**Hand-over after the visit: low-pressure hydraulic cylinders**

The customer is a specialist cylinder maker selling to small machine builders through dealers. They want a double-acting oil cylinder in two sizes to drive clamping and feed slides. Volume is 1,000 a year of each version: small plain, small with end-of-stroke signals on plugs, and large with signals on leads.

What it has to do (small / large):

- Run on 3.5 MPa oil and pass a proof test at 1.5 times that.
- Stroke 200 mm, at up to 300 mm/s.
- Push against 3.3 / 5.15 kN with at least a fifth of its thrust in hand. Pull at least three quarters of its push.
- Stop 100 / 150 kg from full speed at either end, landing below 100 mm/s. The oil is VG 46, normally at 40 °C, at worst 80 °C.
- The slide guides the work, but the rod end still carries 4.5 / 7 kg sideways.
- Signals are 24 V DC, up to 50 mA, and the user sets them anywhere along the stroke without opening the cylinder.

What it has to fit:

- Ports G 1/4 to ISO 1179-1. Rod ends M12 × 1.25 / M16 × 1.5.
- The dealers' mounting plates: 10 mm thick, bored 30 / 36 mm, with four M6 fixings on a 37 / 44 mm square.
- It lies on a machine bed, ports up, so nothing may stick out below. Trapped air must be let out in that position.
- At most 420 mm long with the rod home, and 65 / 80 mm square apart from the signalling.
- At most 3.5 / 5 kg, so one person can lift it into place.

Dealers change rod seals on their own benches with ordinary spanners. They don't want to disturb the rest of the pressure body for that.

The maker is a turning and milling shop. It has no welders and no plating line.

**Design reasoning**

## Thrust sets the bores, pull limits the rods

With a fifth in hand, the thrust must be 3.3/0.8 = 4.1 kN and 5.15/0.8 = 6.4 kN. Bore 40 gives 3.5 × 1,257 mm² = 4.40 kN and bore 50 gives 6.87 kN. One size down, bore 32 gives 2.8 kN and bore 40 gives 4.40 kN, and both fail.

Rods of 16 and 20 mm leave 1 − 0.4² = 84 % of the push for the pull. A 22 mm rod in bore 40 would leave 70 %, too little.

The thinner rod is the one to check for buckling. At full stroke about 325 mm reaches from the piston's guide strip to the thread's end. Taken as a column held only at the strip, with its end unguided, it carries π²EI/(2 × 325)² = 16 kN, over three times the push.

## Main choices

| Question | Chosen | Loses, and why |
|---|---|---|
| Holding the body together | Four tie rods outside the tube | Welded body: no welders. Screwed tube: threads in a 2.5 mm wall |
| Tube | Stainless 304 | Carbon steel screens a magnet. Aluminium needs its soft bore hardened after honing |
| Soft stop | Oil trapped between piston and cover | Rubber pads stay squashed under full thrust, so the end position creeps |
| End signals | Magnet in the piston, reed switches outside | Limit switches need a trip on every customer's slide |
| Side load | Short piston and bush | A 50 mm stop tube would spread the load, but makes the large cylinder 425 mm long |

Both bodies are 310 mm long, so one tie rod serves both bores. They also share the cushion spear and all the valves.

## What the stop does to the body

A 100 kg slide at 300 mm/s carries only 4.5 J. The supply keeps pushing, and 4.40 kN over the 16 mm cushion adds 70 J. The ring of trapped oil is π/4 × (40² − 20²) = 942 mm², so balancing the push alone takes 4.7 MPa. I estimate peaks of 7 MPa, and 9 MPa with the needle shut and the closest fit. Both need testing.

A sleeve ahead of the piston and a spear behind it enter 20 mm bores (24 mm at the front of the large size). They are 0.1 mm smaller, h7 in H7. More play would let warm oil past the needle. The tolerances already allow 0.142 mm, or 0.071 mm a side. At 80 °C (9 mPa s) a centred sleeve at bore 40 then leaks π × 20 × 0.071³ × 4.7/(12 × 9 × 10⁻⁹ × 10) = 98,000 mm³/s, or 104 mm/s of travel, and one lying against its bore up to 2.5 times that. Sleeve and spear are bronze with tapered entries, so they can bear in the steel if the fits stray. A needle sets the braking, and a ball check lets oil in for the return.

The worst tie-rod load is the inward stop at bore 50: 9 × π/4 × (50² − 20²) = 14.8 kN on the rear cover. The proof test gives 10.3 kN. M6 nuts at 7 N m clamp with about 7/(0.2 × 0.006) = 5.8 kN each, 23 kN in all. That is 290 MPa on the thread's 20.1 mm², more than mild steel bears, so the rods are 42CrMo4.

The tube's hoop stress at 9 MPa is 9 × 25/2.5 = 90 MPa at bore 50, under half of 304's yield.

## A rod seal that dealers can reach

Scraper, rod seal and bush sit in a gland cartridge behind a 10 mm retainer plate. The tie rods screw 10 mm into the front cover, so the body stays clamped while the front nuts are off. The dealer removes the coupling with its lock nut, the four front nuts and the plate, pulls the gland by its nose, slides the bush out and changes the seal.

The dealers' mounting plate takes the retainer's place over the same nose and under the same nuts. Those nuts then carry the thrust, 6.87 kN at work and less than the 14.8 kN above while the piston brakes inward, against 23 kN of clamp.

The rod's spanner flats lie on a neck 1.2 mm under the rod's diameter, so the seal lips pass over them without touching an edge.

## Piston and signals

The piston and its rear plate are stainless 303, which leaves the magnet's field free. The magnet sits in a pocket 0.2 mm longer than itself, so the brittle ring isn't clamped. A bronze-filled PTFE strip guides the piston and keeps its metal 0.25 mm off the tube.

The spear is also the piston nut. At 20 and 30 N m on M12 it clamps with about 8.3 and 12.5 kN, against pulls of 3.7 and 5.8 kN at work. Braking outward at 9 MPa, they rise to 9 × 942 − 4,400 = 4.1 kN and, at bore 50, to 6.7 kN.

Each switch hangs on a bracket that slides along a tie rod. At the stroke ends the switch cases still clear the covers by 5.8 and 3.7 mm.

## Materials and processes at 1,000 of each

| Pieces | Material | Process | What it asks of the shape |
|---|---|---|---|
| Covers | C45, blackened | Square bar, turned at both ends, drilled, tapped | Bores on one axis, valves square to the sides |
| Retainer | S235, blackened | Laser-cut plate, faced, bored, drilled | Flat, one thickness |
| Tube | 304 | Drawn tube, faced, honed | Straight through, no steps |
| Tie rods | 42CrMo4, zinc plated by a subcontractor | Drawn bar, threads cut | Thread on the full 6 mm |
| Piston rod | C45 | Bought chromed bar, ends turned | Nothing larger than the bar |
| Gland, needle, guide, plug, bleed screw | 11SMnPb30, blackened | Turned | Round, or hexagon bar |
| Bush, sleeve, spear | Phosphor bronze | Turned | Bush groove open at both ends |
| Piston, magnet plate | 303 | Turned | Two halves, to shut the magnet in |
| Switch brackets | 6063-T6 | Extruded, sawn, tapped | One section for each bore |

The check valves' springs are coiled from spring steel. Seals, magnet, switches, balls, cap and set screws, nuts and washers are bought.

## Ports up, flat below

The ports face up and the check valves face down, with their plugs 0.3 mm under the surface. Needles and bleed screws share one side. A slanted 2 mm way runs from near the top of the bore to each bleed screw, so air can leave in the working position. The switch leads and plugs stay outside the pressure body.

## Assembly

1. Fit the valves to both covers.
2. Stack sleeve, O-ring, piston, magnet and plate on the rod. Tighten the spear with thread locker.
3. Fit the piston seal, back-up rings and strip.
4. Seat the tube on the rear cover, ease the piston in, and slide the front cover over the rod.
5. Screw the tie rods in from the rear until 19 mm stands out of the front cover. Tighten the rear nuts crosswise.
6. Fit the gland, retainer and front nuts, then run the lock nut on the rod.
7. Bleed, proof-test at 5.25 MPa, set the cushions and clamp the switches.

A new piston seal does need the body opened.

## Check against the brief

| Target | Verdict |
|---|---|
| 3.5 MPa, proof 5.25 MPa | Met by calculation: 10.3 kN against 23 kN of clamp. Every cylinder is proof-tested |
| Push with a fifth in hand | Met: a quarter |
| Pull at least 75 % of push | Met: 84 % |
| Stroke 200 mm | Met: 200.5 mm between stops |
| 300 mm/s | To be tested: needs 23 and 35 l/min |
| Landing below 100 mm/s | Missed at 80 °C with the widest fit: 104 to 260 mm/s at bore 40 and 75 to 190 mm/s at bore 50, centred to lying against the bore. The fit must be narrowed to 0.1 mm at its widest and the peak pressures worked out again, then tested. Estimates with 0.1 mm: 75 and 50 mm/s at 40 °C, 90 and 65 mm/s at 80 °C with the needle shut |
| 4.5 / 7 kg sideways | Met: about 1.4 MPa on the bush and 1.0 MPa on the strip at bore 50, less at bore 40. Filled PTFE, the weaker, bears at least 5 MPa at 80 °C |
| Signals | Met: 24 V, 50 mA, set from outside |
| Ports, rod ends, mounting plates | Met: G 1/4, M12 × 1.25 and M16 × 1.5; 29.95 and 35.95 mm noses, M6 on 37 and 44 mm squares |
| Flat underside | Met: the plugs lie 0.3 mm inside |
| Air let out | To be tested: the ways open about 2 mm below the top of the bore, so cycling has to carry out the last of it. If it can't, they must start higher |
| 420 mm long | Met: 369 and 375 mm |
| 65 / 80 mm square | Met: 58.5 mm and 68.5 mm across the needles |
| 3.5 / 5 kg | Met by estimate: 2.8 and 4.1 kg, plus about 0.2 kg with two switches |
| Rod seal without opening the body | Met: the rods' 10 mm of thread in the front cover holds it |

Weak spots:

- The cushions depend on a 0.1 mm fit and on oil temperature. In hot oil the user must turn the needle in, and at the widest fit even that isn't enough.
- G 1/4 is tight for the large size. Through a 7 mm fitting bore, 35 l/min runs at 15 m/s. The pressure lost there must be worked out before release.
- The side load bends the small rod about 0.5 mm at full reach. Anything heavier belongs on the slide.
- The plain version carries an empty magnet pocket, in exchange for a shared piston.
- Nothing in the cylinder holds a load when the oil is cut off. A directional valve leaks past its spool and can't help when a hose bursts, so a machine that clamps must have a pilot-operated check valve right at the port that holds the work. The instructions packed with each cylinder still have to say so, and to ask for a directional valve that drains both lines at rest, or the check valve may not shut. We must ask the customer whether his users will fit both.

design.py (build123d, millimetres) builds the pieces and their assembly, and ends with product, the parts list, where each made piece names the folder of its shop programs. Its other words: bodies: what moves as one, the first standing still; joins: how the copies of a body hold; joints: a tree, each at 0 in the pose drawn; stops: copies that meet at the end of a range; cables: drawn only; order: each copy with the way it comes from, and how far; show: about six seconds of the product at work; stands: false if it is held, hung or bolted down; mounted: what a wall, door or bench holds; yearly: how many are made in a year; spec: the ratings, loads, sizes and flows of such a product; drives: what moves each axis; tools: tool points with their payload; tolerances: datums, sizes and fits that matter, by piece. Part 1 of 2:

FILE: design.py
"""Double-acting tie-rod oil cylinders for 3.5 MPa and 200 mm of stroke, in three versions
bore 40 plain, bore 50 with two lead switches, bore 40 with two plug-in switches."""
from math import asin, cos, degrees, pi, radians, sin, sqrt, tan
from typing import NamedTuple

from build123d import *


class Thread(NamedTuple):
    d: float
    pitch: float
    length: float


class Drilling(NamedTuple):
    d: float
    depth: float


class Hexagon(NamedTuple):
    flats: float
    height: float


class Cord(NamedTuple):
    """An O-ring's cord, and the groove that squeezes it by 20 to 25 %."""
    d: float
    depth: float
    width: float


class Size(NamedTuple):
    """What changes with the bore."""
    bore: int  # H8, honed
    tube: int  # outside
    cover: int  # side of the square
    tie_square: int
    rod: int  # f7 over the chrome
    flats: int  # the rod's spanner flats
    rod_end: Thread  # ISO 261 fine
    rod_nut: Hexagon  # thin nut, fine pitch, ISO 8675
    nose: int  # mounting pilot, f8
    gland_pilot: int
    seal: int  # outside of the rod seal
    bush: int  # outside
    sleeve: int  # front cushion bore
    chamber: int  # under the front port
    hub: int  # the piston's stop face


BORE_40 = Size(bore=40, tube=45, cover=50, tie_square=37, rod=16, flats=13, rod_end=Thread(12, 1.25, 24), rod_nut=Hexagon(18, 6), nose=30,
               gland_pilot=36, seal=24, bush=27, sleeve=20, chamber=22, hub=24)
BORE_50 = Size(bore=50, tube=55, cover=60, tie_square=44, rod=20, flats=17, rod_end=Thread(16, 1.5, 30), rod_nut=Hexagon(24, 8), nose=36,
               gland_pilot=42, seal=28, bush=31, sleeve=24, chamber=26, hub=34)

# Ratings
PRESSURE = 3.5  # MPa: 4.40 kN push and 3.69 kN pull at bore 40, 6.87 and 5.77 at bore 50
PROOF = 1.5 * PRESSURE
SPEED = 300  # mm/s; from this speed the cushions take 100 kg at bore 40 and 150 kg at bore 50, with 7 MPa in the trapped oil
STROKE = 200
TRAVEL = STROKE + 0.5  # from stop to stop, so that the stroke holds to +1/-0

# Lengths along the axis
FRONT, REAR = 44, 22  # covers; the front one with its retainer
RETAINER = 10  # as thick as the flange that may take its place
NOSE = 10
SPIGOT = 8
PISTON, PLATE = 17.5, 10  # the piston's two halves
CUSHION = 16  # sleeve and spear
TUBE = TRAVEL + PISTON + PLATE + 2 * SPIGOT
BODY = FRONT + TUBE + REAR
ROD_OUT = 26  # the rod's outer shoulder ahead of the front cover, rod home
ROD = ROD_OUT + FRONT + SPIGOT + TRAVEL - CUSHION  # shoulder to shoulder

# Fits, on the diameter, off the shaft
SLIP = 0.05  # spigots, gland, bush, needle, wear strip
TAIL_PLAY = 0.03  # sleeve, piston and spear on the rod
ROD_PLAY = 0.03  # f7, as the chromed bar is sold
CUSHION_PLAY = 0.1  # h7 in H7; any wider, and warm oil goes round the needle; where the fits stray, the bronze sleeve or spear bears in the steel like a bush
EDGE, BREAK = 0.5, 0.2  # lead-in chamfers, broken edges
LEAD_IN, LEAD_DROP = 1.5, 0.6  # about 20 degrees, where a seal passes
SHORT_LEAD_IN = 1  # with a drop of EDGE, for the small O-rings
TUBE_LEAD_IN, TUBE_DROP = 2, 0.9  # opens 0.3 a side over the free piston seal
RELIEF, RELIEF_ROUND, RELIEF_RAMP = 4, 0.8, 30  # the rod's thread undercuts, after DIN 76: width, root radius, degrees
TAP_LEAD = 3  # pitches that a tap's tip runs past the full thread
DRILL_POINT = 118

# O-rings
TUBE_CORD = Cord(2, 1.6, 2.7)
GLAND_CORD = PISTON_CORD = Cord(1.5, 1.2, 2)
NEEDLE_CORD, NEEDLE_RING = Cord(1, 0.75, 1.5), 5.5  # outside

# Covers
CORNER = 3
TIE_HOLE = 6.6
PORT_AT = 11  # port and valves, from the face that bears on the tube
PORT, PORT_CORE, PORT_MOUTH = Thread(13.157, 1.337, 12), 11.8, 13.4  # G 1/4, ISO 1179-1, with its least full thread; it is tapped right through
PORT_SKIM = 0.2  # the whole port side is faced, for the fitting's seal (ISO 1179-1 asks for 20 across)
TUBE_RING_AT = 4.8  # middle of the spigot's groove, well inside the tube's lead-in
LAND = 11  # length of the cushion bore
REAR_BORE, REAR_CHAMBER, REAR_FLOOR = 20, 22, 4

# Valve holes, the same in all covers, with their depths under the cover's side
VALVE_THREAD, VALVE_RECESS, SEAT_DEPTH = Thread(10, 1, 8), 14, 13  # for the check plug and for the needle's guide
VALVE_CORE = VALVE_THREAD.d - VALVE_THREAD.pitch
GUIDE_RECESS, NEEDLE_SEAT, NEEDLE_WAY = 0.5, 2.5, 2
CHECK_RECESS, CHECK_SEAT, CHECK_WAY = 3.5, 4, 3
WAY_UNDER, WAY_SHORT = 11, 3  # the oil ways from the spigot's face: under the cover's side; they end this far short of the valve's axis, clear of its seat
BLEED_THREAD, BLEED_CORE, BLEED_WAY = Thread(5, 0.8, 8), Drilling(4.2, 10.5), Drilling(2, 16.5)
BLEED_AT, BLEED_UNDER = 7, 8  # from the face that bears on the tube; under the upper tie rod
AIR_WAY, AIR_WAY_UNDER, AIR_WAY_ASIDE = 2, 15.5, 9.5  # it meets the bleed hole this far under the cover's side, and slants this far across to the top of the bore
AIR_MOUTH, AIR_MOUTH_IN = 3, 3.2  # the dimple that it starts from: across, and its middle inside the bore's radius

# Gland, from the retainer's face
GLAND, GLAND_RING_AT = 22, 17.5
END_PLAY = 0.1  # of gland and bush, so that the retainer seats on the cover
BUSH = 15
RETURN_WIDE, RETURN_DEEP = 3, 1  # the bush's groove, which lets the oil that the rod drags to the seal run back
SEAL_HEIGHT, SEAL_GROOVE = 5, 6
THROAT = 0.3  # over the rod, behind the seal's heel
SCRAPER_LIP, SCRAPER_GROOVE = 1.5, 4  # widths
SCRAPER_MOUTH, SCRAPER_WALL = 2, 3  # over the rod's radius

# Rod and cushions
FLAT, NECK = 10, 10.5  # the flats lie on a neck that the seal's and the scraper's lips pass without touching
ROD_LEAD_IN = 2.5  # the bevel behind the neck, which opens the lips
ROD_SPIN = -45
SPEAR, SPEAR_PILOT, SPEAR_BORE = 22, 3, 6  # length; how far the rod's seat enters it; depth of its plain bore
TAIL_SEAT, TAIL_RELIEF = CUSHION + PISTON + PLATE + SPEAR_PILOT, 5
TAIL = Thread(12, 1.25, SPEAR - SPEAR_PILOT)  # with its undercut
CENTRE_HOLE = 3
TAPER, TAPER_DROP = 6, 0.5  # entry of sleeve and spear
SPEAR_FLATS = 16

# Piston
PISTON_GAP = 0.5  # under the bore: room for the strip to wear, which the back-up rings bridge
HUB = 0.5  # height of the stop face
PISTON_SEAL_AT, PISTON_GROOVE, PISTON_SEAL, PISTON_SEAL_WALL = 6.5, 7.5, 4, 4
BACK_UP, BACK_UP_CUT = 1.25, 0.2  # a ring on each side of the seal: thickness, scarf cut
PISTON_RECESS = SHORT_LEAD_IN + PISTON_CORD.width
MAGNET, MAGNET_WALL, MAGNET_GAP, MAGNET_PLAY = 5, 6, 1, 0.2  # width; hole and outside, under the bore's radius; play
MAGNET_SEAT = MAGNET + MAGNET_PLAY  # the brittle ring stays out of the clamped stack
STRIP, STRIP_WALL, STRIP_GAP, STRIP_AT, STRIP_GROOVE = 6.1, 1.5, 3, 4.6, 6.3

# Tie rods
TIE, TIE_OUT = Thread(6, 1, 14), 9
TIE_TAP = 10  # they screw into the front cover, so the body stays clamped while the front nuts are off
TIE_FRONT_THREAD = TIE_OUT + RETAINER + TIE_TAP + TAP_LEAD * TIE.pitch
TIE_NUT = Hexagon(10, 5.2)  # ISO 4032
WASHER, WASHER_THICK, WASHER_WIDTH = 11.8, 1.6, 2.5  # DIN 127 B

# Needle and bleed screw, from the cover's side
GUIDE_HEAD, GUIDE_SHANK, SHORT_RELIEF = Hexagon(14, 4), 7, 1.5
NEEDLE_BORE = Drilling(5, GUIDE_SHANK)  # in the guide, H7
NEEDLE_THREAD = Thread(4, 0.7, GUIDE_HEAD.height)
NEEDLE_OUT, NEEDLE_RING_AT, NEEDLE_CONE, NEEDLE_END = 8.5, 3, 11.35, 14.35  # set half a turn open: 300 mm/s is braked to 75 at bore 40, to 50 at bore 50
NEEDLE_IN = 0.5  # the shoulder: a turn and a half further out it meets the guide
NEEDLE_BASE, NEEDLE_TIP, BLEED_STEM, BLEED_TIP = 3.2, 1.6, 3.6, 1.2  # diameters
LOCK_NUT = Hexagon(7, 2.2)  # ISO 4035
BLEED_OUT, BLEED_IN, VENT, VENT_AT = 2, 6.5, 1.2, 8.5
NEEDLE_KEY, PLUG_KEY, BLEED_KEY, CHIP_ROOM = Hexagon(2, 2), Hexagon(5, 2.5), Hexagon(2.5, 2.5), 0.5

# Check valve
COPPER_RING, COPPER_HOLE, COPPER_THICK = 13.5, 10.2, 1  # DIN 7603, also under the needle's guide; both are tightened to 10 N m
PLUG_HEAD, PLUG_POCKET = 2.2, Drilling(3.8, 3.5)
BALL = 6  # too large to come to rest beside its seat; it lifts 0.9, to the plug
SPRING, SPRING_WIRE, SPRING_COILS, SPRING_FREE = 3.6, 0.3, 5, 5.5  # the ball lifts at about 0.7 bar
BALL_DEPTH = SEAT_DEPTH - sqrt(BALL ** 2 - CHECK_SEAT ** 2) / 2
PLUG_DEPTH, GUIDE_AT = CHECK_RECESS - COPPER_THICK, COPPER_THICK - GUIDE_RECESS  # the heads' undersides: under and over the cover's side
PLUG_SHANK = VALVE_THREAD.length - PLUG_DEPTH
SPRING_DEPTH = PLUG_DEPTH + PLUG_SHANK - PLUG_POCKET.depth
SPRING_FITTED = round(BALL_DEPTH - sqrt(BALL ** 2 - (SPRING - 2 * SPRING_WIRE) ** 2) / 2 - SPRING_DEPTH, 2)

# Switch and bracket: y outward and z up from the tie rod's axis
SWITCH, SWITCH_HIGH = 50, 16
REED_AT, REED_MARK = 17, (0.6, 0.6, 6)  # the reed's middle from the case's free end, and the nick that marks it
SWITCH_IN, SWITCH_OUT = 4, 19  # sensing face, outer face
LAMP, LAMP_AT = 3.5, 5
BRACKET_TOP, BRACKET_FOOT, BRACKET_RIDGE, BRACKET_ROUND = 9, -5.5, 7, 1
HOOK, JAW_TIP, JAW_LAND = 6.4, -0.5, 0.8  # as extruded, +-0.25
HEEL, HEEL_GAP = 2.5, 0.15  # thickness; off the tube, by what the extrusion strays
SET_SCREW, SET_SCREWS_APART, SET_SCREW_SLANT = Thread(4, 0.7, 6), 30, 30
SWITCH_SCREW, SWITCH_SCREWS_APART, SWITCH_SCREW_Y = Thread(3, 0.5, 16), 36, 10.5
SWITCH_TAP, SWITCH_CORE = 6, Drilling(2.5, 7.5)
M3_HOLE, M3_RECESS, M3_HEAD, M3_KEY = 3.4, Drilling(6, 5), 5.5, Hexagon(2.5, 1.6)  # ISO 4762

# Lead, and plug
LEAD, LEAD_Y, LEAD_Z, GROMMET = 4.8, 12, -9.5, 5
LEAD_WAY = [(57, 41, 34), (92, 42, 11), (122, 30, 3), (156, 17, LEAD / 2)]  # along the tube from the switch's middle, out from the axis, over the bench
CONNECTOR_SLANT, SOCKET_FACE_AT = 45, 26  # the plug points down and outward, from this far off the tie rod
CONNECTOR_WIDE, CONNECTOR_THICK, CONNECTOR_LONG = 24, 18, 26
CORD_GRIP, CORD_GRIP_AT, CORD_GRIP_NECK, CORD_GRIP_NUT = 16, 16, 10, Hexagon(19, 9)
PIN, PINS_APART, SOCKET_TONGUE = Drilling(2, 6), 12, Drilling(8, 3)
CONNECTOR_SCREW, SOCKET_TAP = Thread(3, 0.5, 30), 10.5


class Version(NamedTuple):
    name: str
    size: Size
    x: int  # of the front cover's face
    y: int
    out: int  # how far the rod stands out of its home position
    nut: int  # the lock nut, ahead of the rod's shoulder; it is only run on, until the user jams it against a rod end


PLAIN = Version("plain", BORE_40, x=69, y=251, out=76, nut=12)
WIRED = Version("wired", BORE_50, x=0, y=0, out=30, nut=14)
PLUGGED = Version("plugged", BORE_40, x=-105, y=-237, out=0, nut=8)
ALL, SMALL, LARGE, SWITCHED = (PLAIN, WIRED, PLUGGED), (PLAIN, PLUGGED), (WIRED,), (WIRED, PLUGGED)

UP, DOWN = (Align.CENTER, Align.CENTER, Align.MIN), (Align.CENTER, Align.CENTER, Align.MAX)
CUT = Mode.SUBTRACT


# ---------------------------------------------------------------- sketches and sizes that pieces share

def section(*points, plane=Plane.XY):
    """Half section of a round piece: (x, radius) on XY, (radius, z) on XZ."""
    with BuildSketch(plane) as half:
        Polygon(*points, align=None)
    return half.sketch


def band(start, end, d, inner=0):
    """Half section of a cylinder or ring about X."""
    return section((start, inner / 2), (end, inner / 2), (end, d / 2), (start, d / 2))


def groove(at, width, root, top):
    return band(at - width / 2, at + width / 2, top, root)


def bevel(x, d, length, drop):
    """Half section of the wedge that a lead-in or taper takes off the corner of diameter d at x."""
    return section((x, d / 2), (x + length, d / 2), (x, d / 2 - drop))


def rims(part, *places):
    """The round edges about X at these (x, diameter)."""
    return part.edges().filter_by(GeomType.CIRCLE).filter_by(lambda e: any(abs(e.arc_center.X - x) + abs(2 * e.radius - d) < 1e-4 for x, d in places))


def hexagon(flats, plane=Plane.XY):
    with BuildSketch(plane) as sketch:
        RegularPolygon(flats / 2, 6, major_radius=False)
    return sketch.sketch


def spanner_flats(x, across, d):
    """What two flats take off a diameter, drawn across the axis at x."""
    with BuildSketch(Plane.YZ.offset(x)) as sketch:
        Rectangle(2 * d, d)
        Rectangle(across, d, mode=CUT)
    return sketch.sketch


def key_socket(key, top):
    """The hollow of a broached hexagon socket, with room for the chips."""
    with BuildPart() as hollow:
        extrude(hexagon(key.flats, Plane.XY.offset(top)), -key.height)
        with Locations((0, 0, top)):
            Cylinder(key.flats / 2, key.height + CHIP_ROOM, align=DOWN)
    return hollow.part


def pair(apart, y=0, z=0):
    return [(-apart / 2, y, z), (apart / 2, y, z)]


def ring_root(bore, cord):
    """Root of the groove for an O-ring that seals in this bore."""
    return bore - 2 * cord.depth


def relief_root(thread):
    """Root of a thread's run-out groove."""
    return round(thread.d - 1.55 * thread.pitch, 1)


def relief_ramp(thread):
    """Length of the slope down into a thread's undercut."""
    return (thread.d - relief_root(thread)) / 2 / tan(radians(RELIEF_RAMP))


def undercut(thread, start, end, shoulder):
    """Half section of a rounded undercut about X. It slopes down from start, and ends at a shoulder or slopes up again."""
    top, root, ramp = thread.d / 2, relief_root(thread) / 2, relief_ramp(thread)
    with BuildSketch() as half:
        Polygon((start, top), (start + ramp, root), (end if shoulder else end - ramp, root), (end, top), align=None)
        fillet(half.vertices().group_by(Axis.Y)[0], RELIEF_ROUND)
    return half.sketch


def tap_depth(thread):
    """Of the tap's tip, for the thread's length to be full."""
    return round(thread.length + TAP_LEAD * thread.pitch, 1)


def strip_root(size):
    return size.bore - SLIP - 2 * STRIP_WALL


def magnet_seat(size):
    return size.bore - 2 * MAGNET_WALL - MAGNET_PLAY


def point_length(d, angle=DRILL_POINT):
    """How far a drill's tip runs ahead of its full diameter."""
    return d / 2 / tan(radians(angle / 2))


def bleed_seat(d):
    """Depth at which the cone that the bleed screw's tap drill leaves has this diameter."""
    return BLEED_CORE.depth + point_length(BLEED_CORE.d - d)


def bleed_height(size):
    return size.tie_square / 2 - BLEED_UNDER


def tie_points(size):
    half = size.tie_square / 2
    return [(-half, half), (half, half), (half, -half), (-half, -half)]


def oil_ways(size):
    """The ways from the spigot's face to the needle and to the check valve: y, z, diameter."""
    radius = size.cover / 2 - WAY_UNDER
    return [(radius, 0, NEEDLE_WAY), (0, -radius, CHECK_WAY)]


def air_way(size, way):
    """Its two ends: at the top of the spigot's face, and in the bleed hole. It passes under the O-ring and beside the port."""
    y = size.cover / 2 - AIR_WAY_UNDER
    top = sqrt((size.bore / 2 - AIR_MOUTH_IN) ** 2 - (y - AIR_WAY_ASIDE) ** 2)
    return Vector(way * SPIGOT, y - AIR_WAY_ASIDE, round(top, 1)), Vector(-way * BLEED_AT, y, bleed_height(size))


def mouths(size, way):
    """The holes in the sides of a cover whose spigot points along way; z leads out of the cover."""
    x, side = -way * PORT_AT, size.cover / 2
    return {"port": Location((x, 0, side - PORT_SKIM)), "needle": Location((x, side, 0), (-90, 0, 0)),
            "check": Location((x, 0, -side), (180, 0, 0)), "bleed": Location((-way * BLEED_AT, side, bleed_height(size)), (-90, 0, 0))}


def valve_holes():
    """Needle and check valve: depth of the copper ring's recess, thread, diameter of the seat."""
    return {"needle": (GUIDE_RECESS, VALVE_THREAD._replace(length=GUIDE_SHANK - GUIDE_AT), NEEDLE_SEAT), "check": (CHECK_RECESS, VALVE_THREAD, CHECK_SEAT)}


# ---------------------------------------------------------------- body

def square_block(size, length):
    """The covers' square from x = 0, with round corners and chamfered ends."""
    with BuildPart() as block:
        with BuildSketch(Plane.YZ):
            RectangleRounded(size.cover, size.cover, CORNER)
        extrude(amount=length)
        chamfer(block.faces().filter_by(Axis.X).edges(), EDGE)
    return block.part


def tie_holes(size, d, x=0):
    with BuildSketch(Plane.YZ.offset(x)) as sketch:
        with Locations(*tie_points(size)):
            Circle(d / 2)
    return sketch.sketch


def cover_block(size, length, way):
    """What both covers share. The face that bears on the tube lies at x = 0, and the spigot points along way."""
    side, spigot, mouth, (air_in, air_out) = size.cover / 2, size.bore - SLIP, mouths(size, way), air_way(size, way)
    with BuildPart() as cover:
        add(square_block(size, -way * length))
        split(bisect_by=Plane(mouth["port"]), keep=Keep.BOTTOM)  # the port's sealing face
        revolve(band(0, way * SPIGOT, spigot), Axis.X)  # spigot
        chamfer(rims(cover, (way * SPIGOT, spigot)), EDGE)
        revolve(groove(way * TUBE_RING_AT, TUBE_CORD.width, ring_root(size.bore, TUBE_CORD), size.tube), Axis.X, mode=CUT)
        with Locations(mouth["port"]):  # G 1/4
            CounterSinkHole(PORT.d / 2, PORT_MOUTH / 2, side, 90)
        for kind, (recess, thread, seat) in valve_holes().items():
            with Locations(mouth[kind]):  # the cushion's throttle, and the check valve that lets the oil in past it
                CounterBoreHole(thread.d / 2, VALVE_RECESS / 2, recess, tap_depth(thread))
                Hole(VALVE_CORE / 2, SEAT_DEPTH)
                Hole(seat / 2, side)
        with BuildSketch(Plane.YZ.offset(way * SPIGOT)):  # oil ways
            for y, z, d in oil_ways(size):
                with Locations((y, z)):
                    Circle(d / 2)
        extrude(amount=-way * (SPIGOT + PORT_AT - WAY_SHORT), mode=CUT)
        with Locations(mouth["bleed"]):
            Hole(BLEED_THREAD.d / 2, BLEED_THREAD.length)
            for d, depth in (BLEED_CORE, BLEED_WAY):
                Hole(d / 2, depth)
                with Locations((0, 0, -depth)):
                    Cone(0, d / 2, point_length(d), align=DOWN, mode=CUT)
        with Locations(Plane(air_in, z_dir=(way, 0, 0))):  # air way
            Cone(0, AIR_MOUTH / 2, AIR_MOUTH / 2, align=DOWN, mode=CUT)
        with Locations(Plane(air_in, z_dir=air_in - air_out)):
            Hole(AIR_WAY / 2, (air_in - air_out).length)
    return cover.part


def make_front_cover(size):
    face, floor = RETAINER - FRONT, GLAND - FRONT
    with BuildPart() as cover:
        add(cover_block(size, FRONT - RETAINER, 1))
        extrude(tie_holes(size, TIE_HOLE), face + TIE_TAP, mode=CUT)
        extrude(tie_holes(size, TIE.d), face, mode=CUT)  # threads for the tie rods
        revolve(band(face, floor, size.gland_pilot), Axis.X, mode=CUT)  # gland pilot
        revolve(bevel(face, size.gland_pilot, LEAD_IN, -LEAD_DROP), Axis.X, mode=CUT)
        revolve(band(floor, SPIGOT - LAND, size.chamber), Axis.X, mode=CUT)  # port chamber
        revolve(band(floor, SPIGOT, size.sleeve), Axis.X, mode=CUT)  # cushion bore
        chamfer(rims(cover, (SPIGOT, size.sleeve)), EDGE)
    return cover.part


def make_retainer(size):
    """It holds the gland in. A flange goes on in its place, over the same nose and under the same nuts."""
    with BuildPart() as retainer:
        add(square_block(size, RETAINER))
        extrude(tie_holes(size, TIE_HOLE), RETAINER, mode=CUT)
        revolve(band(0, RETAINER, size.nose), Axis.X, mode=CUT)
        chamfer(rims(retainer, (0, size.nose), (RETAINER, size.nose)), EDGE)
    return retainer.part


def make_rear_cover(size):
    with BuildPart() as cover:
        add(cover_block(size, REAR, -1))
        extrude(tie_holes(size, TIE_HOLE), REAR, mode=CUT)
        revolve(band(-SPIGOT, LAND - SPIGOT, REAR_BORE), Axis.X, mode=CUT)  # cushion bore
        revolve(band(LAND - SPIGOT, REAR - REAR_FLOOR, REAR_CHAMBER), Axis.X, mode=CUT)  # port chamber
        chamfer(rims(cover, (-SPIGOT, REAR_BORE)), EDGE)
    return cover.part


def make_tube(size):
    with BuildPart() as tube:
        revolve(band(0, TUBE, size.tube, size.bore), Axis.X)
        chamfer(rims(tube, (0, size.tube), (TUBE, size.tube)), BREAK)
        revolve(bevel(0, size.bore, TUBE_LEAD_IN, -TUBE_DROP), Axis.X, mode=CUT)  # lead-ins for the seals
        revolve(bevel(TUBE, size.bore, -TUBE_LEAD_IN, -TUBE_DROP), Axis.X, mode=CUT)
    return tube.part


def make_tie_rod():
    with BuildPart() as rod:
        revolve(band(-TIE_OUT, BODY + TIE_OUT, TIE.d), Axis.X)
        chamfer(rod.edges().filter_by(GeomType.CIRCLE), EDGE)
    return rod.part


def make_gland(size):
    """A cartridge behind the retainer, whose face is x = 0. It pulls out by its nose; the bush then slides out, and frees the seal."""
    nose, pilot, seat, end = size.nose - SLIP, size.gland_pilot - SLIP, GLAND - BUSH, GLAND - END_PLAY
    with BuildPart() as gland:
        revolve(band(-NOSE, RETAINER, nose), Axis.X)
        revolve(band(RETAINER, end, pilot), Axis.X)  # pilot
        revolve(groove(GLAND_RING_AT, GLAND_CORD.width, ring_root(size.gland_pilot, GLAND_CORD), size.gland_pilot), Axis.X, mode=CUT)
        revolve(band(-NOSE, seat, size.rod + THROAT), Axis.X, mode=CUT)
        revolve(band(seat, end, size.bush), Axis.X, mode=CUT)  # bush seat
        revolve(band(seat - SEAL_GROOVE, seat, size.seal), Axis.X, mode=CUT)  # seal groove
        revolve(band(-NOSE, SCRAPER_LIP - NOSE, size.rod + 2 * SCRAPER_MOUTH), Axis.X, mode=CUT)
        revolve(band(SCRAPER_LIP - NOSE, SCRAPER_LIP + SCRAPER_GROOVE - NOSE, size.rod + 2 * SCRAPER_WALL), Axis.X, mode=CUT)  # scraper groove
        chamfer(rims(gland, (-NOSE, nose), (RETAINER, pilot), (end, pilot), (end, size.bush), (seat, size.seal)), EDGE)
    return gland.part


def make_bush(size):
    """A slip fit in the gland, shut in by the cover."""
    with BuildPart() as bush:
        revolve(band(0, BUSH - END_PLAY, size.bush - SLIP, size.rod), Axis.X)
        chamfer(bush.edges().filter_by(GeomType.CIRCLE), EDGE)
        Box(BUSH, size.rod / 2 + RETURN_DEEP, RETURN_WIDE, align=(Align.MIN, Align.MIN, Align.CENTER), mode=CUT)  # return groove
    return bush.part


# ---------------------------------------------------------------- rod and piston

def make_piston_rod(size):
    """Cut from hard-chromed, polished bar. The outer shoulder lies at x = 0."""
    rod, neck, end = size.rod - ROD_PLAY, size.rod - 2 * LEAD_DROP, size.rod_end
    seat_end, tail_end = ROD + TAIL_SEAT, ROD + TAIL_SEAT + TAIL.length
    with BuildPart() as shaft:
        revolve(section((0, 0), (0, neck / 2), (NECK, neck / 2), (NECK + ROD_LEAD_IN, rod / 2), (ROD, rod / 2), (ROD, 0)), Axis.X)
        chamfer(rims(shaft, (0, neck)), BREAK)
        revolve(band(-end.length, 0, end.d), Axis.X)  # rod-end thread
        revolve(undercut(end, -RELIEF, 0, shoulder=True), Axis.X, mode=CUT)
        chamfer(rims(shaft, (-end.length, end.d)), (end.d - relief_root(end)) / 2)
        revolve(band(ROD, seat_end + TAIL_RELIEF / 2, TAIL.d - TAIL_PLAY), Axis.X)  # seat of sleeve, piston and spear
        revolve(band(seat_end + TAIL_RELIEF / 2, tail_end, TAIL.d), Axis.X)  # thread for the spear
        revolve(undercut(TAIL, seat_end, seat_end + TAIL_RELIEF, shoulder=False), Axis.X, mode=CUT)  # its slope leads the O-ring and the bores onto the seat
        chamfer(rims(shaft, (tail_end, TAIL.d)), (TAIL.d - relief_root(TAIL)) / 2)
        revolve(bevel(tail_end, 0, -point_length(CENTRE_HOLE, 60), -CENTRE_HOLE / 2), Axis.X, mode=CUT)  # centre hole
        extrude(spanner_flats(0, size.flats, size.rod), FLAT, mode=CUT)
    return shaft.part


def make_cushion_sleeve(size):
    outer = size.sleeve - CUSHION_PLAY
    with BuildPart() as sleeve:
        revolve(band(0, CUSHION, outer, TAIL.d), Axis.X)
        revolve(bevel(0, outer, TAPER, TAPER_DROP), Axis.X, mode=CUT)
        chamfer(rims(sleeve, (0, TAIL.d)), EDGE)
    return sleeve.part


def make_cushion_spear():
    """It is the piston nut too, tightened with thread locker: to 20 N m at bore 40, to 30 N m at bore 50.
    Its plain bore centres it on the rod's seat, ahead of the thread."""
    outer = REAR_BORE - CUSHION_PLAY
    inner, top, nose = TAIL.d / 2, outer / 2, outer / 2 - TAPER_DROP
    with BuildPart() as spear:
        revolve(section((0, inner), (0, top), (CUSHION - TAPER, top), (CUSHION, nose), (SPEAR, nose), (SPEAR, inner)), Axis.X)
        chamfer(rims(spear, (0, TAIL.d), (SPEAR, 2 * nose)), EDGE)
        extrude(spanner_flats(CUSHION, SPEAR_FLATS, REAR_BORE), SPEAR - CUSHION, mode=CUT)
    return spear.part


def make_piston(size):
    """The stop face stands proud, so that oil from the check valve reaches the rest of the face."""
    outer, seat, recess = size.bore - PISTON_GAP, magnet_seat(size), TAIL.d + 2 * PISTON_CORD.depth
    with BuildPart() as piston:
        revolve(band(0, HUB, size.hub, TAIL.d), Axis.X)
        revolve(band(HUB, PISTON - MAGNET_SEAT, outer, TAIL.d), Axis.X)
        revolve(band(PISTON - MAGNET_SEAT, PISTON, seat, TAIL.d), Axis.X)  # magnet seat
        revolve(groove(PISTON_SEAL_AT, PISTON_GROOVE, size.bore - 2 * PISTON_SEAL_WALL, size.bore), Axis.X, mode=CUT)
        revolve(band(0, PISTON_RECESS, recess), Axis.X, mode=CUT)  # O-ring recess, shut by the sleeve
        revolve(bevel(0, recess, SHORT_LEAD_IN, -EDGE), Axis.X, mode=CUT)
        chamfer(rims(piston, (HUB, outer), (PISTON, seat)), EDGE)
        chamfer(rims(piston, (PISTON_RECESS, TAIL.d), *[(PISTON_SEAL_AT + way * PISTON_GROOVE / 2, outer) for way in (-1, 1)]), BREAK)
    return piston.part


def make_magnet_plate(size):
    """The piston's rear half: it shuts the magnet in and carries the wear strip."""
    outer, face = size.bore - PISTON_GAP, PLATE - HUB
    with BuildPart() as plate:
        revolve(band(0, face, outer, TAIL.d), Axis.X)
        revolve(band(face, PLATE, size.hub, TAIL.d), Axis.X)
        revolve(groove(STRIP_AT, STRIP_GROOVE, strip_root(size), size.bore), Axis.X, mode=CUT)
        chamfer(rims(plate, (0, TAIL.d), (face, outer)), EDGE)
    return plate.part


# ---------------------------------------------------------------- valves: z leads out of the cover, from its side

def make_needle_guide():
    """The needle is screwed into it from inside, and so can't be screwed out under pressure. z = 0 is the underside of its head."""
    corner, bore = GUIDE_HEAD.flats / sqrt(3), NEEDLE_BORE.d / 2
    with BuildPart() as guide:
        extrude(hexagon(GUIDE_HEAD.flats), GUIDE_HEAD.height)
        revolve(section((GUIDE_HEAD.flats / 2, GUIDE_HEAD.height), (corner, GUIDE_HEAD.height), (corner, GUIDE_HEAD.height - EDGE), plane=Plane.XZ), mode=CUT)
        Cylinder(relief_root(VALVE_THREAD) / 2, SHORT_RELIEF, align=DOWN)
        with Locations((0, 0, -SHORT_RELIEF)):
            Cylinder(VALVE_THREAD.d / 2, GUIDE_SHANK - SHORT_RELIEF, align=DOWN)
        chamfer(guide.edges().filter_by(GeomType.CIRCLE).sort_by(Axis.Z)[0], EDGE)
        Hole(NEEDLE_THREAD.d / 2)
        with Locations((0, 0, -GUIDE_SHANK)):  # the O-ring's bore, and its lead-in
            Cylinder(bore, NEEDLE_BORE.depth, align=UP, mode=CUT)
            Cone(bore + EDGE, bore, SHORT_LEAD_IN, align=UP, mode=CUT)
    return guide.part


def make_needle():
    thread, neck, land = NEEDLE_THREAD.d / 2, relief_root(NEEDLE_THREAD) / 2, (NEEDLE_BORE.d - SLIP) / 2
    root, thread_end = ring_root(NEEDLE_BORE.d, NEEDLE_CORD) / 2, SHORT_RELIEF - NEEDLE_IN
    with BuildPart() as needle:
        revolve(section((0, NEEDLE_OUT), (thread, NEEDLE_OUT), (thread, thread_end), (neck, thread_end), (neck, -NEEDLE_IN), (land, -NEEDLE_IN), (land, -NEEDLE_CONE),
                        (NEEDLE_BASE / 2, -NEEDLE_CONE), (NEEDLE_TIP / 2, -NEEDLE_END), (0, -NEEDLE_END), plane=Plane.XZ))
        chamfer(needle.edges().filter_by(GeomType.CIRCLE).sort_by(Axis.Z)[-1], EDGE)
        with BuildSketch(Plane.XY.offset(-NEEDLE_RING_AT)):  # O-ring groove
            Circle(NEEDLE_BORE.d / 2)
            Circle(root, mode=CUT)
        extrude(amount=NEEDLE_CORD.width / 2, both=True, mode=CUT)
        add(key_socket(NEEDLE_KEY, NEEDLE_OUT), mode=CUT)
    return needle.part


def make_check_plug():
    """z = 0 is the underside of its head."""
    with BuildPart() as plug:
        Cylinder(COPPER_RING / 2, PLUG_HEAD, align=UP)
        Cylinder(relief_root(VALVE_THREAD) / 2, SHORT_RELIEF, align=DOWN)
        with Locations((0, 0, -SHORT_RELIEF)):
            Cylinder(VALVE_THREAD.d / 2, PLUG_SHANK - SHORT_RELIEF, align=DOWN)
        circles = plug.edges().filter_by(GeomType.CIRCLE).sort_by(Axis.Z)
        chamfer([circles[0], circles[-1]], EDGE)
        with Locations((0, 0, -PLUG_SHANK)):  # spring pocket
            Cylinder(PLUG_POCKET.d / 2, PLUG_POCKET.depth, align=UP, mode=CUT)
            Cone(PLUG_POCKET.d / 2 + EDGE, PLUG_POCKET.d / 2, EDGE, align=UP, mode=CUT)  # the ball's stop
        add(key_socket(PLUG_KEY, PLUG_HEAD), mode=CUT)
    return plug.part


def make_check_spring():
    with BuildPart() as spring:
        Cylinder(SPRING / 2, SPRING_FITTED, align=UP)
        Hole(SPRING / 2 - SPRING_WIRE)
    return spring.part


def make_bleed_screw():
    """Its cone shuts the air way; backed off, it lets the air out through the cross hole and the socket."""
    thread, stem = BLEED_THREAD.d / 2, BLEED_STEM / 2
    with BuildPart() as screw:
        revolve(section((0, BLEED_OUT), (thread, BLEED_OUT), (thread, thread - stem - BLEED_IN), (stem, -BLEED_IN),
                        (stem, -bleed_seat(BLEED_STEM)), (BLEED_TIP / 2, -bleed_seat(BLEED_TIP)), (0, -bleed_seat(BLEED_TIP)), plane=Plane.XZ))
        chamfer(screw.edges().filter_by(GeomType.CIRCLE).sort_by(Axis.Z)[-1], EDGE)
        add(key_socket(BLEED_KEY, BLEED_OUT), mode=CUT)
        Hole(VENT / 2, VENT_AT)
        with Locations(Location((0, 0, -VENT_AT), (0, 90, 0))):
            Hole(VENT / 2)
    return screw.part


# ---------------------------------------------------------------- switches: the tie rod is the x axis, and the lead or plug is at the -x end

SWITCH_FLOOR = BRACKET_FOOT - SWITCH_HIGH
SWITCH_END = Location((-SWITCH / 2, LEAD_Y, LEAD_Z), (0, -90, 0))
TONGUE_AT = SWITCH_END * Pos(-SOCKET_TONGUE.d / 4, 0, 0)
SOCKET_FACE = Pos(-(SWITCH + CONNECTOR_WIDE) / 2, 0, 0) * Rot(-90 - CONNECTOR_SLANT, 0, 0) * Pos(0, 0, SOCKET_FACE_AT)
SET_SCREW_OUT = TIE.d / 2 + SET_SCREW.length
SET_SCREWS = [Rot(SET_SCREW_SLANT, 0, 0) * Pos(at) for at in pair(SET_SCREWS_APART, 0, SET_SCREW_OUT)]


def tube_centre(size):
    """Where the tube's axis lies, y and z, while the switch's sensing face is on the tube."""
    y = SWITCH_IN - size.tube / 2
    return y, -sqrt(size.tie_square ** 2 / 2 - y ** 2)


def bracket_outline(size):
    """The extruded section: a hook that opens toward the cylinder's middle, a 45 degree roof over the switch, and a heel that reaches to the tube.
    Heel and switch straddle the tube, so a knock can't turn the bracket about its tie rod."""
    slant, play, (tube_y, tube_z) = radians(SET_SCREW_SLANT), (HOOK - TIE.d) / 2, tube_centre(size)
    hook_y, hook_z = -play * sin(slant), play * cos(slant)  # the play lies toward the set screws
    ceiling, chin, eave = hook_z + HOOK / 2, hook_z - HOOK / 2 - JAW_LAND, BRACKET_TOP - (SWITCH_OUT - BRACKET_RIDGE)
    heel = tube_y + sqrt((size.tube / 2 + HEEL_GAP + BRACKET_ROUND) ** 2 - (ceiling + BRACKET_ROUND - tube_z) ** 2) - BRACKET_ROUND
    back = [((z * cos(slant) - SET_SCREW_OUT) / sin(slant), z) for z in (BRACKET_TOP, ceiling + HEEL)]  # square to the set screws
    with BuildSketch() as outline:
        Polygon((heel, ceiling), (JAW_TIP, ceiling), (JAW_TIP, chin), (JAW_TIP + chin - BRACKET_FOOT, BRACKET_FOOT), (SWITCH_OUT, BRACKET_FOOT),
                (SWITCH_OUT, eave), (BRACKET_RIDGE, BRACKET_TOP), *back, (heel, ceiling + HEEL), align=None)
        fillet(outline.vertices().filter_by(lambda v: v.Y in (eave, BRACKET_TOP)) + outline.vertices().group_by(Axis.X)[0], BRACKET_ROUND)
        with Locations((hook_y, hook_z)):
            Circle(HOOK / 2, mode=CUT)
            Rectangle(HOOK, HOOK, align=(Align.MAX, Align.CENTER), mode=CUT)
    return outline.sketch


def make_switch_bracket(size):
    """Two slanted set screws press the tie rod into the hook. They close its mouth too: slackened half a turn, the bracket slides but stays on."""
    with BuildPart() as bracket:
        extrude(Plane.YZ * bracket_outline(size), SWITCH / 2, both=True)
        with Locations(*SET_SCREWS):
            Hole(SET_SCREW.d / 2, SET_SCREW_OUT)
        with Locations(*pair(SWITCH_SCREWS_APART, SWITCH_SCREW_Y, BRACKET_FOOT)):
            Hole(SWITCH_SCREW.d / 2, SWITCH_TAP)
            Hole(SWITCH_CORE.d / 2, SWITCH_CORE.depth)
    return bracket.part


def switch_case():
    """A potted reed switch in a metal case, with a lamp."""
    with BuildPart() as case:
        with Locations((0, SWITCH_IN, SWITCH_FLOOR)):
            Box(SWITCH, SWITCH_OUT - SWITCH_IN, SWITCH_HIGH, align=(Align.CENTER, Align.MIN, Align.MIN))
        fillet(case.edges().filter_by(Axis.X), BRACKET_ROUND)
        with Locations(*[Location(at, (180, 0, 0)) for at in pair(SWITCH_SCREWS_APART, SWITCH_SCREW_Y, SWITCH_FLOOR)]):
            CounterBoreHole(M3_HOLE / 2, M3_RECESS.d / 2, M3_RECESS.depth)
        with Locations(Location((SWITCH / 2 - LAMP_AT, SWITCH_OUT, BRACKET_FOOT - LAMP_AT), (-90, 0, 0))):
            Cone(LAMP / 2, LAMP / 3, LAMP / 4, align=UP)
        with Locations((SWITCH / 2 - REED_AT, SWITCH_OUT, SWITCH_FLOOR)):
            Box(*REED_MARK, align=UP, mode=CUT)
    return case.part


def make_lead_switch():
    with BuildPart() as switch:
        add(switch_case())
        with Locations(SWITCH_END):  # grommet
            Cone(LEAD / 2 + 1.2, LEAD / 2 + 0.5, GROMMET, align=UP)
    return switch.part


def make_plug_in_switch():
    with BuildPart() as switch:
        add(switch_case())
        with Locations(TONGUE_AT):
            Hole(SOCKET_TONGUE.d / 2, SOCKET_TONGUE.depth)
    return switch.part


def make_switch_socket():
    """Part of the plug-in switch, potted into its case."""
    with BuildPart() as socket:
        with Locations(SOCKET_FACE):
            Box(CONNECTOR_WIDE, CONNECTOR_THICK, SOCKET_FACE_AT, align=DOWN)
        split(bisect_by=Plane.XY.offset(BRACKET_FOOT), keep=Keep.BOTTOM)
        split(bisect_by=Plane.XZ.offset(-SWITCH_IN), keep=Keep.BOTTOM)
        with Locations(TONGUE_AT):
            Cylinder((SOCKET_TONGUE.d - SLIP) / 2, SOCKET_TONGUE.depth, align=DOWN)
        with Locations(SOCKET_FACE):
            Hole(CONNECTOR_SCREW.d / 2, SOCKET_TAP)
            with Locations(*pair(PINS_APART, PIN.d)):  # off the middle, so that the plug fits one way only
                Cylinder(PIN.d / 2, PIN.depth, align=UP)
    return socket.part


def make_switch_plug():
    """An angled plug with a cord grip; z = 0 is its mating face."""
    side = Plane.YZ.offset(CONNECTOR_WIDE / 2).shift_origin((CONNECTOR_WIDE / 2, 0, CORD_GRIP_AT))
    dome = side.offset(CORD_GRIP_NECK + CORD_GRIP_NUT.height)
    with BuildPart() as plug:
        Box(CONNECTOR_WIDE, CONNECTOR_THICK, CONNECTOR_LONG, align=UP)
        fillet(plug.edges() - plug.edges().group_by(Axis.Z)[0], 1.5)
        with Locations(side):
            Cylinder(CORD_GRIP / 2 - 1, CORD_GRIP_NECK, align=UP)
        extrude(hexagon(CORD_GRIP_NUT.flats, side.offset(CORD_GRIP_NECK)), CORD_GRIP_NUT.height)
        with Locations(dome):
            Cone(CORD_GRIP_NUT.flats / 2 - EDGE, CORD_GRIP / 2 - 1, 3, align=UP)
            Hole(LEAD / 2 + EDGE, CORD_GRIP_NUT.height)
        with Locations((0, 0, CONNECTOR_LONG)):
            CounterBoreHole(M3_HOLE / 2, M3_RECESS.d / 2, M3_RECESS.depth)
        with Locations(*pair(PINS_APART, PIN.d)):
            Hole(PIN.d / 2, PIN.depth + 1)
    return plug.part


# ---------------------------------------------------------------- standard parts

def make_nut(d, size):
    flats, height = size
    corner = flats / sqrt(3)
    drop = (corner - flats / 2) * tan(radians(30))
    with BuildPart() as nut:
        extrude(hexagon(flats), height)
        revolve(section((d / 2, 0), (flats / 2, 0), (corner, drop), (corner, height - drop), (flats / 2, height), (d / 2, height), plane=Plane.XZ), mode=Mode.INTERSECT)
    return nut.part


def make_spring_washer():
    with BuildPart() as washer:
        Cylinder(WASHER / 2, WASHER_THICK, align=UP)
        Hole(WASHER / 2 - WASHER_WIDTH)
        with Locations(Location((WASHER / 2, 0, WASHER_THICK / 2), (30, 0, 0))):  # the slanting split
            Box(WASHER / 2, WASHER_THICK / 4, 4 * WASHER_THICK, mode=CUT)
    return washer.part


def make_cap_screw(thread):
    with BuildPart() as screw:
        Cylinder(M3_HEAD / 2, thread.d, align=UP)
        Cylinder(thread.d / 2, thread.length, align=DOWN)
        extrude(hexagon(M3_KEY.flats, Plane.XY.offset(thread.d)), -M3_KEY.height, mode=CUT)
    return screw.part


def make_set_screw():
    with BuildPart() as screw:
        Cylinder(SET_SCREW.d / 2, SET_SCREW.length, align=DOWN)
        chamfer(screw.edges().sort_by(Axis.Z)[0], EDGE)
        extrude(hexagon(SET_SCREW.d / 2), -SET_SCREW.d / 2, mode=CUT)
    return screw.part


def make_o_ring(outside, cord):
    with BuildPart() as ring:
        Torus((outside - cord.d) / 2, cord.d / 2)
    return ring.part


def make_copper_ring():
    with BuildPart() as ring:
        Cylinder(COPPER_RING / 2, COPPER_THICK, align=UP)
        Hole(COPPER_HOLE / 2)
    return ring.part


def make_ball():
    with BuildPart() as ball:
        Sphere(BALL / 2)
    return ball.part


def make_rod_seal(size):
    """U-ring: the heel lies at x = 0, the lips open toward the oil and stand 0.4 into rod and groove."""
    inner, middle, high = size.rod / 2, (size.rod + size.seal) / 4, SEAL_HEIGHT
    lip = [(0, inner + 0.2), (2, inner + 0.2), (high - 1, inner - 0.4), (high, inner + 0.5), (high, middle - 0.8)]
    with BuildPart() as seal:
        revolve(section(*lip, (high / 2, middle), *[(x, 2 * middle - r) for x, r in reversed(lip)]), Axis.X)
    return seal.part


def make_scraper(size):
    """Its back lies in the gland's outer groove; its lip looks out of the mouth, at x = 0, and stands 0.3 into the rod."""
    rod, back = size.rod / 2, SCRAPER_LIP + SCRAPER_GROOVE
    with BuildPart() as scraper:
        revolve(section((-1, rod - 0.3), (-1, rod + EDGE), (SCRAPER_LIP, rod + SCRAPER_MOUTH), (SCRAPER_LIP, rod + SCRAPER_WALL),
                        (back, rod + SCRAPER_WALL), (back, rod + EDGE), (SCRAPER_LIP, rod + EDGE)), Axis.X)
    return scraper.part


def make_piston_seal(size):
    """Double-acting, with a crowned face that stands 0.6 into the bore."""
    half, root = PISTON_SEAL / 2, size.bore / 2 - PISTON_SEAL_WALL
    crown, shoulder = size.bore / 2 + 0.6, size.bore / 2 - 0.8
    with BuildPart() as seal:
        with BuildSketch():
            with BuildLine():
                Polyline((-half, shoulder), (-half, root), (half, root), (half, shoulder))
                ThreePointArc((half, shoulder), (0, crown), (-half, shoulder))
            make_face()
        revolve(axis=Axis.X)
    return seal.part


def make_back_up_ring(size):
    with BuildPart() as ring:
        revolve(groove(0, BACK_UP, size.bore - 2 * PISTON_SEAL_WALL, size.bore - SLIP), Axis.X)
        with Locations(Rot(0, 0, 60)):  # scarf cut
            Box(8 * BACK_UP, BACK_UP_CUT, size.bore, align=UP, mode=CUT)
    return ring.part


def make_wear_strip(size):
    with BuildPart() as strip:
        revolve(groove(0, STRIP, strip_root(size), size.bore - SLIP), Axis.X)
        Box(2 * STRIP, STRIP_GAP, size.bore, align=UP, mode=CUT)
    return strip.part


def make_magnet(size):
    with BuildPart() as magnet:
        revolve(band(0, MAGNET, size.bore - 2 * MAGNET_GAP, size.bore - 2 * MAGNET_WALL), Axis.X)
        chamfer(magnet.edges().filter_by(GeomType.CIRCLE), EDGE)
    return magnet.part


# ---------------------------------------------------------------- places

PISTON_AT = ROD + CUSHION  # on the rod, from its outer shoulder
PLATE_AT = PISTON_AT + PISTON
SPEAR_AT = PLATE_AT + PLATE
PISTON_RING = TAIL.d + 2 * PISTON_CORD.d
MAGNET_HOME = PLATE_AT - MAGNET_SEAT + MAGNET / 2 - ROD_OUT  # its middle on the body, rod home
FRONT_SWITCH_AT = MAGNET_HOME - TRAVEL + SWITCH / 2 - REED_AT  # the cases' middles: each reed lies over the magnet at its end of the stroke
REAR_SWITCH_AT = MAGNET_HOME - SWITCH / 2 + REED_AT
Z_BACK, Z_AHEAD = Rot(0, 90, 0), Rot(0, -90, 0)


def on_body(version, x=0, y=0, z=0):
    return Pos(version.x + x, version.y + y, version.size.cover / 2 + z)


def on_rod(version, x=0):
    return on_body(version, x - ROD_OUT - version.out) * Rot(ROD_SPIN, 0, 0)


def covers(version):
    """Front and rear cover: the place, and the way that the spigot points."""
    return [(on_body(version, FRONT), 1), (on_body(version, FRONT + TUBE), -1)]


def holes(kind, versions=ALL):
    """Every port, needle, check or bleed hole."""
    return [place * mouths(v.size, way)[kind] for v in versions for place, way in covers(v)]


def tube_rings(versions):
    return [place * Pos(way * TUBE_RING_AT, 0, 0) * Z_BACK for v in versions for place, way in covers(v)]


def copper_rings():
    """Cover by cover: under the check plug, and under the needle's guide."""
    return [p for check, needle in zip(holes("check"), holes("needle")) for p in (check * Pos(0, 0, -CHECK_RECESS), needle * Pos(0, 0, -GUIDE_RECESS))]


def back_ups(versions):
    return [on_rod(v, PISTON_AT + PISTON_SEAL_AT + way * (PISTON_GROOVE - BACK_UP) / 2) for v in versions for way in (-1, 1)]


def tie_ends():
    return [on_body(v, x, y, z) * turn for v in ALL for x, turn in ((0, Z_AHEAD), (BODY, Z_BACK)) for y, z in tie_points(v.size)]


def switches(*versions):
    """The front switch on the near upper tie rod, the rear one on the far rod; each is swung about its rod until it lies on the tube."""
    places = []
    for v in versions:
        half = v.size.tie_square / 2
        swing = Rot(degrees(asin((v.size.tube / 2 - SWITCH_IN) / (half * sqrt(2)))) - 45, 0, 0)
        places += [on_body(v, FRONT_SWITCH_AT, -half, half) * Rot(0, 0, 180) * swing, on_body(v, REAR_SWITCH_AT, half, half) * swing]
    return places

if __name__ == "__main__":
    tie_rod, tie_nut, washer, spear = make_tie_rod(), make_nut(TIE.d, TIE_NUT), make_spring_washer(), make_cushion_spear()
    guide, needle, lock_nut, needle_ring = make_needle_guide(), make_needle(), make_nut(NEEDLE_THREAD.d, LOCK_NUT), make_o_ring(NEEDLE_RING, NEEDLE_CORD)
    check_plug, spring, ball, copper_ring, bleed_screw = make_check_plug(), make_check_spring(), make_ball(), make_copper_ring(), make_bleed_screw()
    set_screw, switch_screw = make_set_screw(), make_cap_screw(SWITCH_SCREW)
    switch_screws = [Location(at, (180, 0, 0)) for at in pair(SWITCH_SCREWS_APART, SWITCH_SCREW_Y, SWITCH_FLOOR + M3_RECESS.depth)]
    assembly = Compound(children=[
        *[on_body(v, FRONT) * make_front_cover(v.size) for v in SMALL],  # Front cover 40
        *[on_body(v, FRONT) * make_front_cover(v.size) for v in LARGE],  # Front cover 50
        *[on_body(v) * make_retainer(v.size) for v in SMALL],  # Retainer 40
        *[on_body(v) * make_retainer(v.size) for v in LARGE],  # Retainer 50
        *[on_body(v, FRONT + TUBE) * make_rear_cover(v.size) for v in SMALL],  # Rear cover 40
        *[on_body(v, FRONT + TUBE) * make_rear_cover(v.size) for v in LARGE],  # Rear cover 50
        *[on_body(v, FRONT) * make_tube(v.size) for v in SMALL],  # Tube 40
        *[on_body(v, FRONT) * make_tube(v.size) for v in LARGE],  # Tube 50
        *[p * make_o_ring(BORE_40.bore, TUBE_CORD) for p in tube_rings(SMALL)],  # Tube O-ring 40
        *[p * make_o_ring(BORE_50.bore, TUBE_CORD) for p in tube_rings(LARGE)],  # Tube O-ring 50
        *[on_body(v, 0, y, z) * tie_rod for v in ALL for y, z in tie_points(v.size)],  # Tie rod
        *[p * washer for p in tie_ends()],  # Spring washer
        *[p * Pos(0, 0, WASHER_THICK) * tie_nut for p in tie_ends()],  # Tie-rod nut

        *[on_body(v) * make_gland(v.size) for v in SMALL],  # Gland 40
        *[on_body(v) * make_gland(v.size) for v in LARGE],  # Gland 50
        *[on_body(v, GLAND - BUSH) * make_bush(v.size) for v in SMALL],  # Bush 40
        *[on_body(v, GLAND - BUSH) * make_bush(v.size) for v in LARGE],  # Bush 50
        *[on_body(v, GLAND - BUSH - SEAL_GROOVE) * make_rod_seal(v.size) for v in SMALL],  # Rod seal 40
        *[on_body(v, GLAND - BUSH - SEAL_GROOVE) * make_rod_seal(v.size) for v in LARGE],  # Rod seal 50
        *[on_body(v, -NOSE) * make_scraper(v.size) for v in SMALL],  # Scraper 40
        *[on_body(v, -NOSE) * make_scraper(v.size) for v in LARGE],  # Scraper 50
        *[on_body(v, GLAND_RING_AT) * Z_BACK * make_o_ring(v.size.gland_pilot, GLAND_CORD) for v in SMALL],  # Gland O-ring 40
        *[on_body(v, GLAND_RING_AT) * Z_BACK * make_o_ring(v.size.gland_pilot, GLAND_CORD) for v in LARGE],  # Gland O-ring 50

        *[on_rod(v) * make_piston_rod(v.size) for v in SMALL],  # Piston rod 40
        *[on_rod(v) * make_piston_rod(v.size) for v in LARGE],  # Piston rod 50
        *[on_rod(v, -v.nut) * Z_AHEAD * make_nut(v.size.rod_end.d, v.size.rod_nut) for v in SMALL],  # Rod nut 40
        *[on_rod(v, -v.nut) * Z_AHEAD * make_nut(v.size.rod_end.d, v.size.rod_nut) for v in LARGE],  # Rod nut 50
        *[on_rod(v, ROD) * make_cushion_sleeve(v.size) for v in SMALL],  # Cushion sleeve 40
        *[on_rod(v, ROD) * make_cushion_sleeve(v.size) for v in LARGE],  # Cushion sleeve 50
        *[on_rod(v, PISTON_AT) * make_piston(v.size) for v in SMALL],  # Piston 40
        *[on_rod(v, PISTON_AT) * make_piston(v.size) for v in LARGE],  # Piston 50
        *[on_rod(v, PISTON_AT + PISTON_SEAL_AT) * make_piston_seal(v.size) for v in SMALL],  # Piston seal 40
        *[on_rod(v, PISTON_AT + PISTON_SEAL_AT) * make_piston_seal(v.size) for v in LARGE],  # Piston seal 50
        *[p * make_back_up_ring(BORE_40) for p in back_ups(SMALL)],  # Back-up ring 40
        *[p * make_back_up_ring(BORE_50) for p in back_ups(LARGE)],  # Back-up ring 50
        *[on_rod(v, PISTON_AT + PISTON_RECESS - PISTON_CORD.width / 2) * Z_BACK * make_o_ring(PISTON_RING, PISTON_CORD) for v in ALL],  # Piston O-ring
        on_rod(PLUGGED, PLATE_AT - MAGNET_SEAT) * make_magnet(PLUGGED.size),  # Magnet 40-1
        on_rod(WIRED, PLATE_AT - MAGNET_SEAT) * make_magnet(WIRED.size),  # Magnet 50-1
        *[on_rod(v, PLATE_AT) * make_magnet_plate(v.size) for v in SMALL],  # Magnet plate 40
        *[on_rod(v, PLATE_AT) * make_magnet_plate(v.size) for v in LARGE],  # Magnet plate 50
        *[on_rod(v, PLATE_AT + STRIP_AT) * make_wear_strip(v.size) for v in SMALL],  # Wear strip 40
        *[on_rod(v, PLATE_AT + STRIP_AT) * make_wear_strip(v.size) for v in LARGE],  # Wear strip 50
        *[on_rod(v, SPEAR_AT) * spear for v in ALL],  # Cushion spear

        *[p * needle for p in holes("needle")],  # Needle
        *[p * Pos(0, 0, -NEEDLE_RING_AT) * needle_ring for p in holes("needle")],  # Needle O-ring
        *[p * Pos(0, 0, GUIDE_AT) * guide for p in holes("needle")],  # Needle guide
        *[p * Pos(0, 0, GUIDE_AT + GUIDE_HEAD.height) * lock_nut for p in holes("needle")],  # Needle lock nut
        *[p * Pos(0, 0, -BALL_DEPTH) * ball for p in holes("check")],  # Check ball
        *[p * Pos(0, 0, -SPRING_DEPTH - SPRING_FITTED) * spring for p in holes("check")],  # Check spring
        *[p * copper_ring for p in copper_rings()],  # Copper ring
        *[p * Pos(0, 0, -PLUG_DEPTH) * check_plug for p in holes("check")],  # Check plug
        *[p * bleed_screw for p in holes("bleed")],  # Bleed screw

        *[p * make_switch_bracket(PLUGGED.size) for p in switches(PLUGGED)],  # Switch bracket 40
        *[p * make_switch_bracket(WIRED.size) for p in switches(WIRED)],  # Switch bracket 50
        *[p * at * set_screw for p in switches(*SWITCHED) for at in SET_SCREWS],  # Set screw
        *[p * at * switch_screw for p in switches(*SWITCHED) for at in switch_screws],  # Switch screw
        *[p * make_lead_switch() for p in switches(WIRED)],  # Lead switch
        *[p * make_plug_in_switch() for p in switches(PLUGGED)],  # Plug-in switch
        *[p * make_switch_socket() for p in switches(PLUGGED)],  # Switch socket
        *[p * SOCKET_FACE * make_switch_plug() for p in switches(PLUGGED)],  # Switch plug
        *[p * SOCKET_FACE * Pos(0, 0, CONNECTOR_LONG - M3_RECESS.depth) * make_cap_screw(CONNECTOR_SCREW) for p in switches(PLUGGED)],  # Switch plug screw
    ])


# ---------------------------------------------------------------- product

AHEAD, BACK, FAR, NEAR, ABOVE, BELOW = [-1, 0, 0], [1, 0, 0], [0, 1, 0], [0, -1, 0], [0, 0, 1], [0, 0, -1]
REED_SWITCH = f"reed position switch 24 V DC 50 mA with lamp, reed {REED_AT} mm from the free end"


def shared(piece, version, each=1, among=ALL):
    """One cylinder's copies of a piece."""
    first = among.index(version) * each + 1
    return [f"{piece}-{first + k}" for k in range(each)]


def sized(piece, version, k=0, each=1):
    """One cylinder's copy of a piece that comes in two sizes."""
    return shared(f"{piece} {version.size.bore}", version, each, SMALL if version in SMALL else LARGE)[k]


def magnets(version):
    return [f"Magnet {version.size.bore}-1"] if version in SWITCHED else []


def point(place):
    return [round(c, 3) for c in place.position]


def heading(place, way):
    return [round(c, 4) for c in (place * Pos(way)).position - place.position]


def push(size):
    return round(PRESSURE * pi / 4 * size.bore ** 2)


def made(folder, material, finish):
    return {"folder": folder, "material": material, "finish": finish}


def nitrile(name):
    return {"bought": name, "material": "rubber NBR", "finish": "black rubber"}


def ptfe(name, finish):
    return {"bought": name, "material": "PTFE", "finish": finish, "flexible": True}


def o_ring(outside, cord):
    return nitrile(f"ORING {outside - 2 * cord.d:g}x{cord.d:g}")


def pieces_of(size):
    n = size.bore
    return {
        f"Front cover {n}": made(f"front_cover_{n}", "steel C45", "blackened steel"),
        f"Retainer {n}": made(f"retainer_{n}", "mild steel S235", "blackened steel"),
        f"Rear cover {n}": made(f"rear_cover_{n}", "steel C45", "blackened steel"),
        f"Tube {n}": made(f"tube_{n}", "stainless steel 304", "stainless steel"),
        f"Gland {n}": made(f"gland_{n}", "free-cutting steel 11SMnPb30", "blackened steel"),
        f"Bush {n}": made(f"bush_{n}", "phosphor bronze", "bronze"),
        f"Piston rod {n}": made(f"piston_rod_{n}", "steel C45", "chrome"),
        f"Cushion sleeve {n}": made(f"cushion_sleeve_{n}", "phosphor bronze", "bronze"),
        f"Piston {n}": made(f"piston_{n}", "stainless steel 303", "stainless steel"),
        f"Magnet plate {n}": made(f"magnet_plate_{n}", "stainless steel 303", "stainless steel"),
        f"Switch bracket {n}": made(f"switch_bracket_{n}", "aluminium 6063-T6", "aluminium"),
        f"Rod nut {n}": {"bought": f"ISO4035 M{size.rod_end.d}x{size.rod_end.pitch}", "finish": "blackened steel"},
        f"Tube O-ring {n}": o_ring(size.bore, TUBE_CORD),
        f"Gland O-ring {n}": o_ring(size.gland_pilot, GLAND_CORD),
        f"Rod seal {n}": nitrile(f"hydraulic rod seal {size.rod} x {size.seal} x {SEAL_HEIGHT}, nitrile U-ring"),
        f"Scraper {n}": nitrile(f"rod scraper ring {size.rod} x {size.rod + 2 * SCRAPER_WALL} x {SCRAPER_GROOVE}, nitrile"),
        f"Piston seal {n}": nitrile(f"double-acting piston seal {n} x {n - 2 * PISTON_SEAL_WALL}, nitrile"),
        f"Back-up ring {n}": ptfe(f"PTFE back-up ring {n - 2 * PISTON_SEAL_WALL} x {n} x {BACK_UP}, scarf cut", "white plastic"),
        f"Wear strip {n}": ptfe(f"bronze-filled PTFE guide strip {STRIP} x {STRIP_WALL}, cut for bore {n}", "#6b5b45 plastic"),
        f"Magnet {n}": {"bought": f"bonded ferrite ring magnet {n - 2 * MAGNET_GAP} x {n - 2 * MAGNET_WALL} x {MAGNET}", "material": "ferrite", "finish": "#5a3a2c plastic"},
    }


def fit(grade, x, d):
    """The tolerance of the diameter d about X, at x."""
    return {"features": [{"at": [x, -d / 2, 0], "size": grade}]}


def cushion_fits(size):
    n = size.bore
    return {f"Front cover {n}": fit("H7", SPIGOT - LAND / 2, size.sleeve), f"Rear cover {n}": fit("H7", LAND / 2 - SPIGOT, REAR_BORE),
            f"Cushion sleeve {n}": fit("h7", (TAPER + CUSHION) / 2, size.sleeve - CUSHION_PLAY)}


def rod_body(version):
    own = [sized(piece, version) for piece in ("Piston rod", "Rod nut", "Cushion sleeve", "Piston", "Piston seal", "Magnet plate", "Wear strip")]
    own += [sized("Back-up ring", version, k, 2) for k in (0, 1)]
    return own + shared("Piston O-ring", version) + shared("Cushion spear", version) + magnets(version)
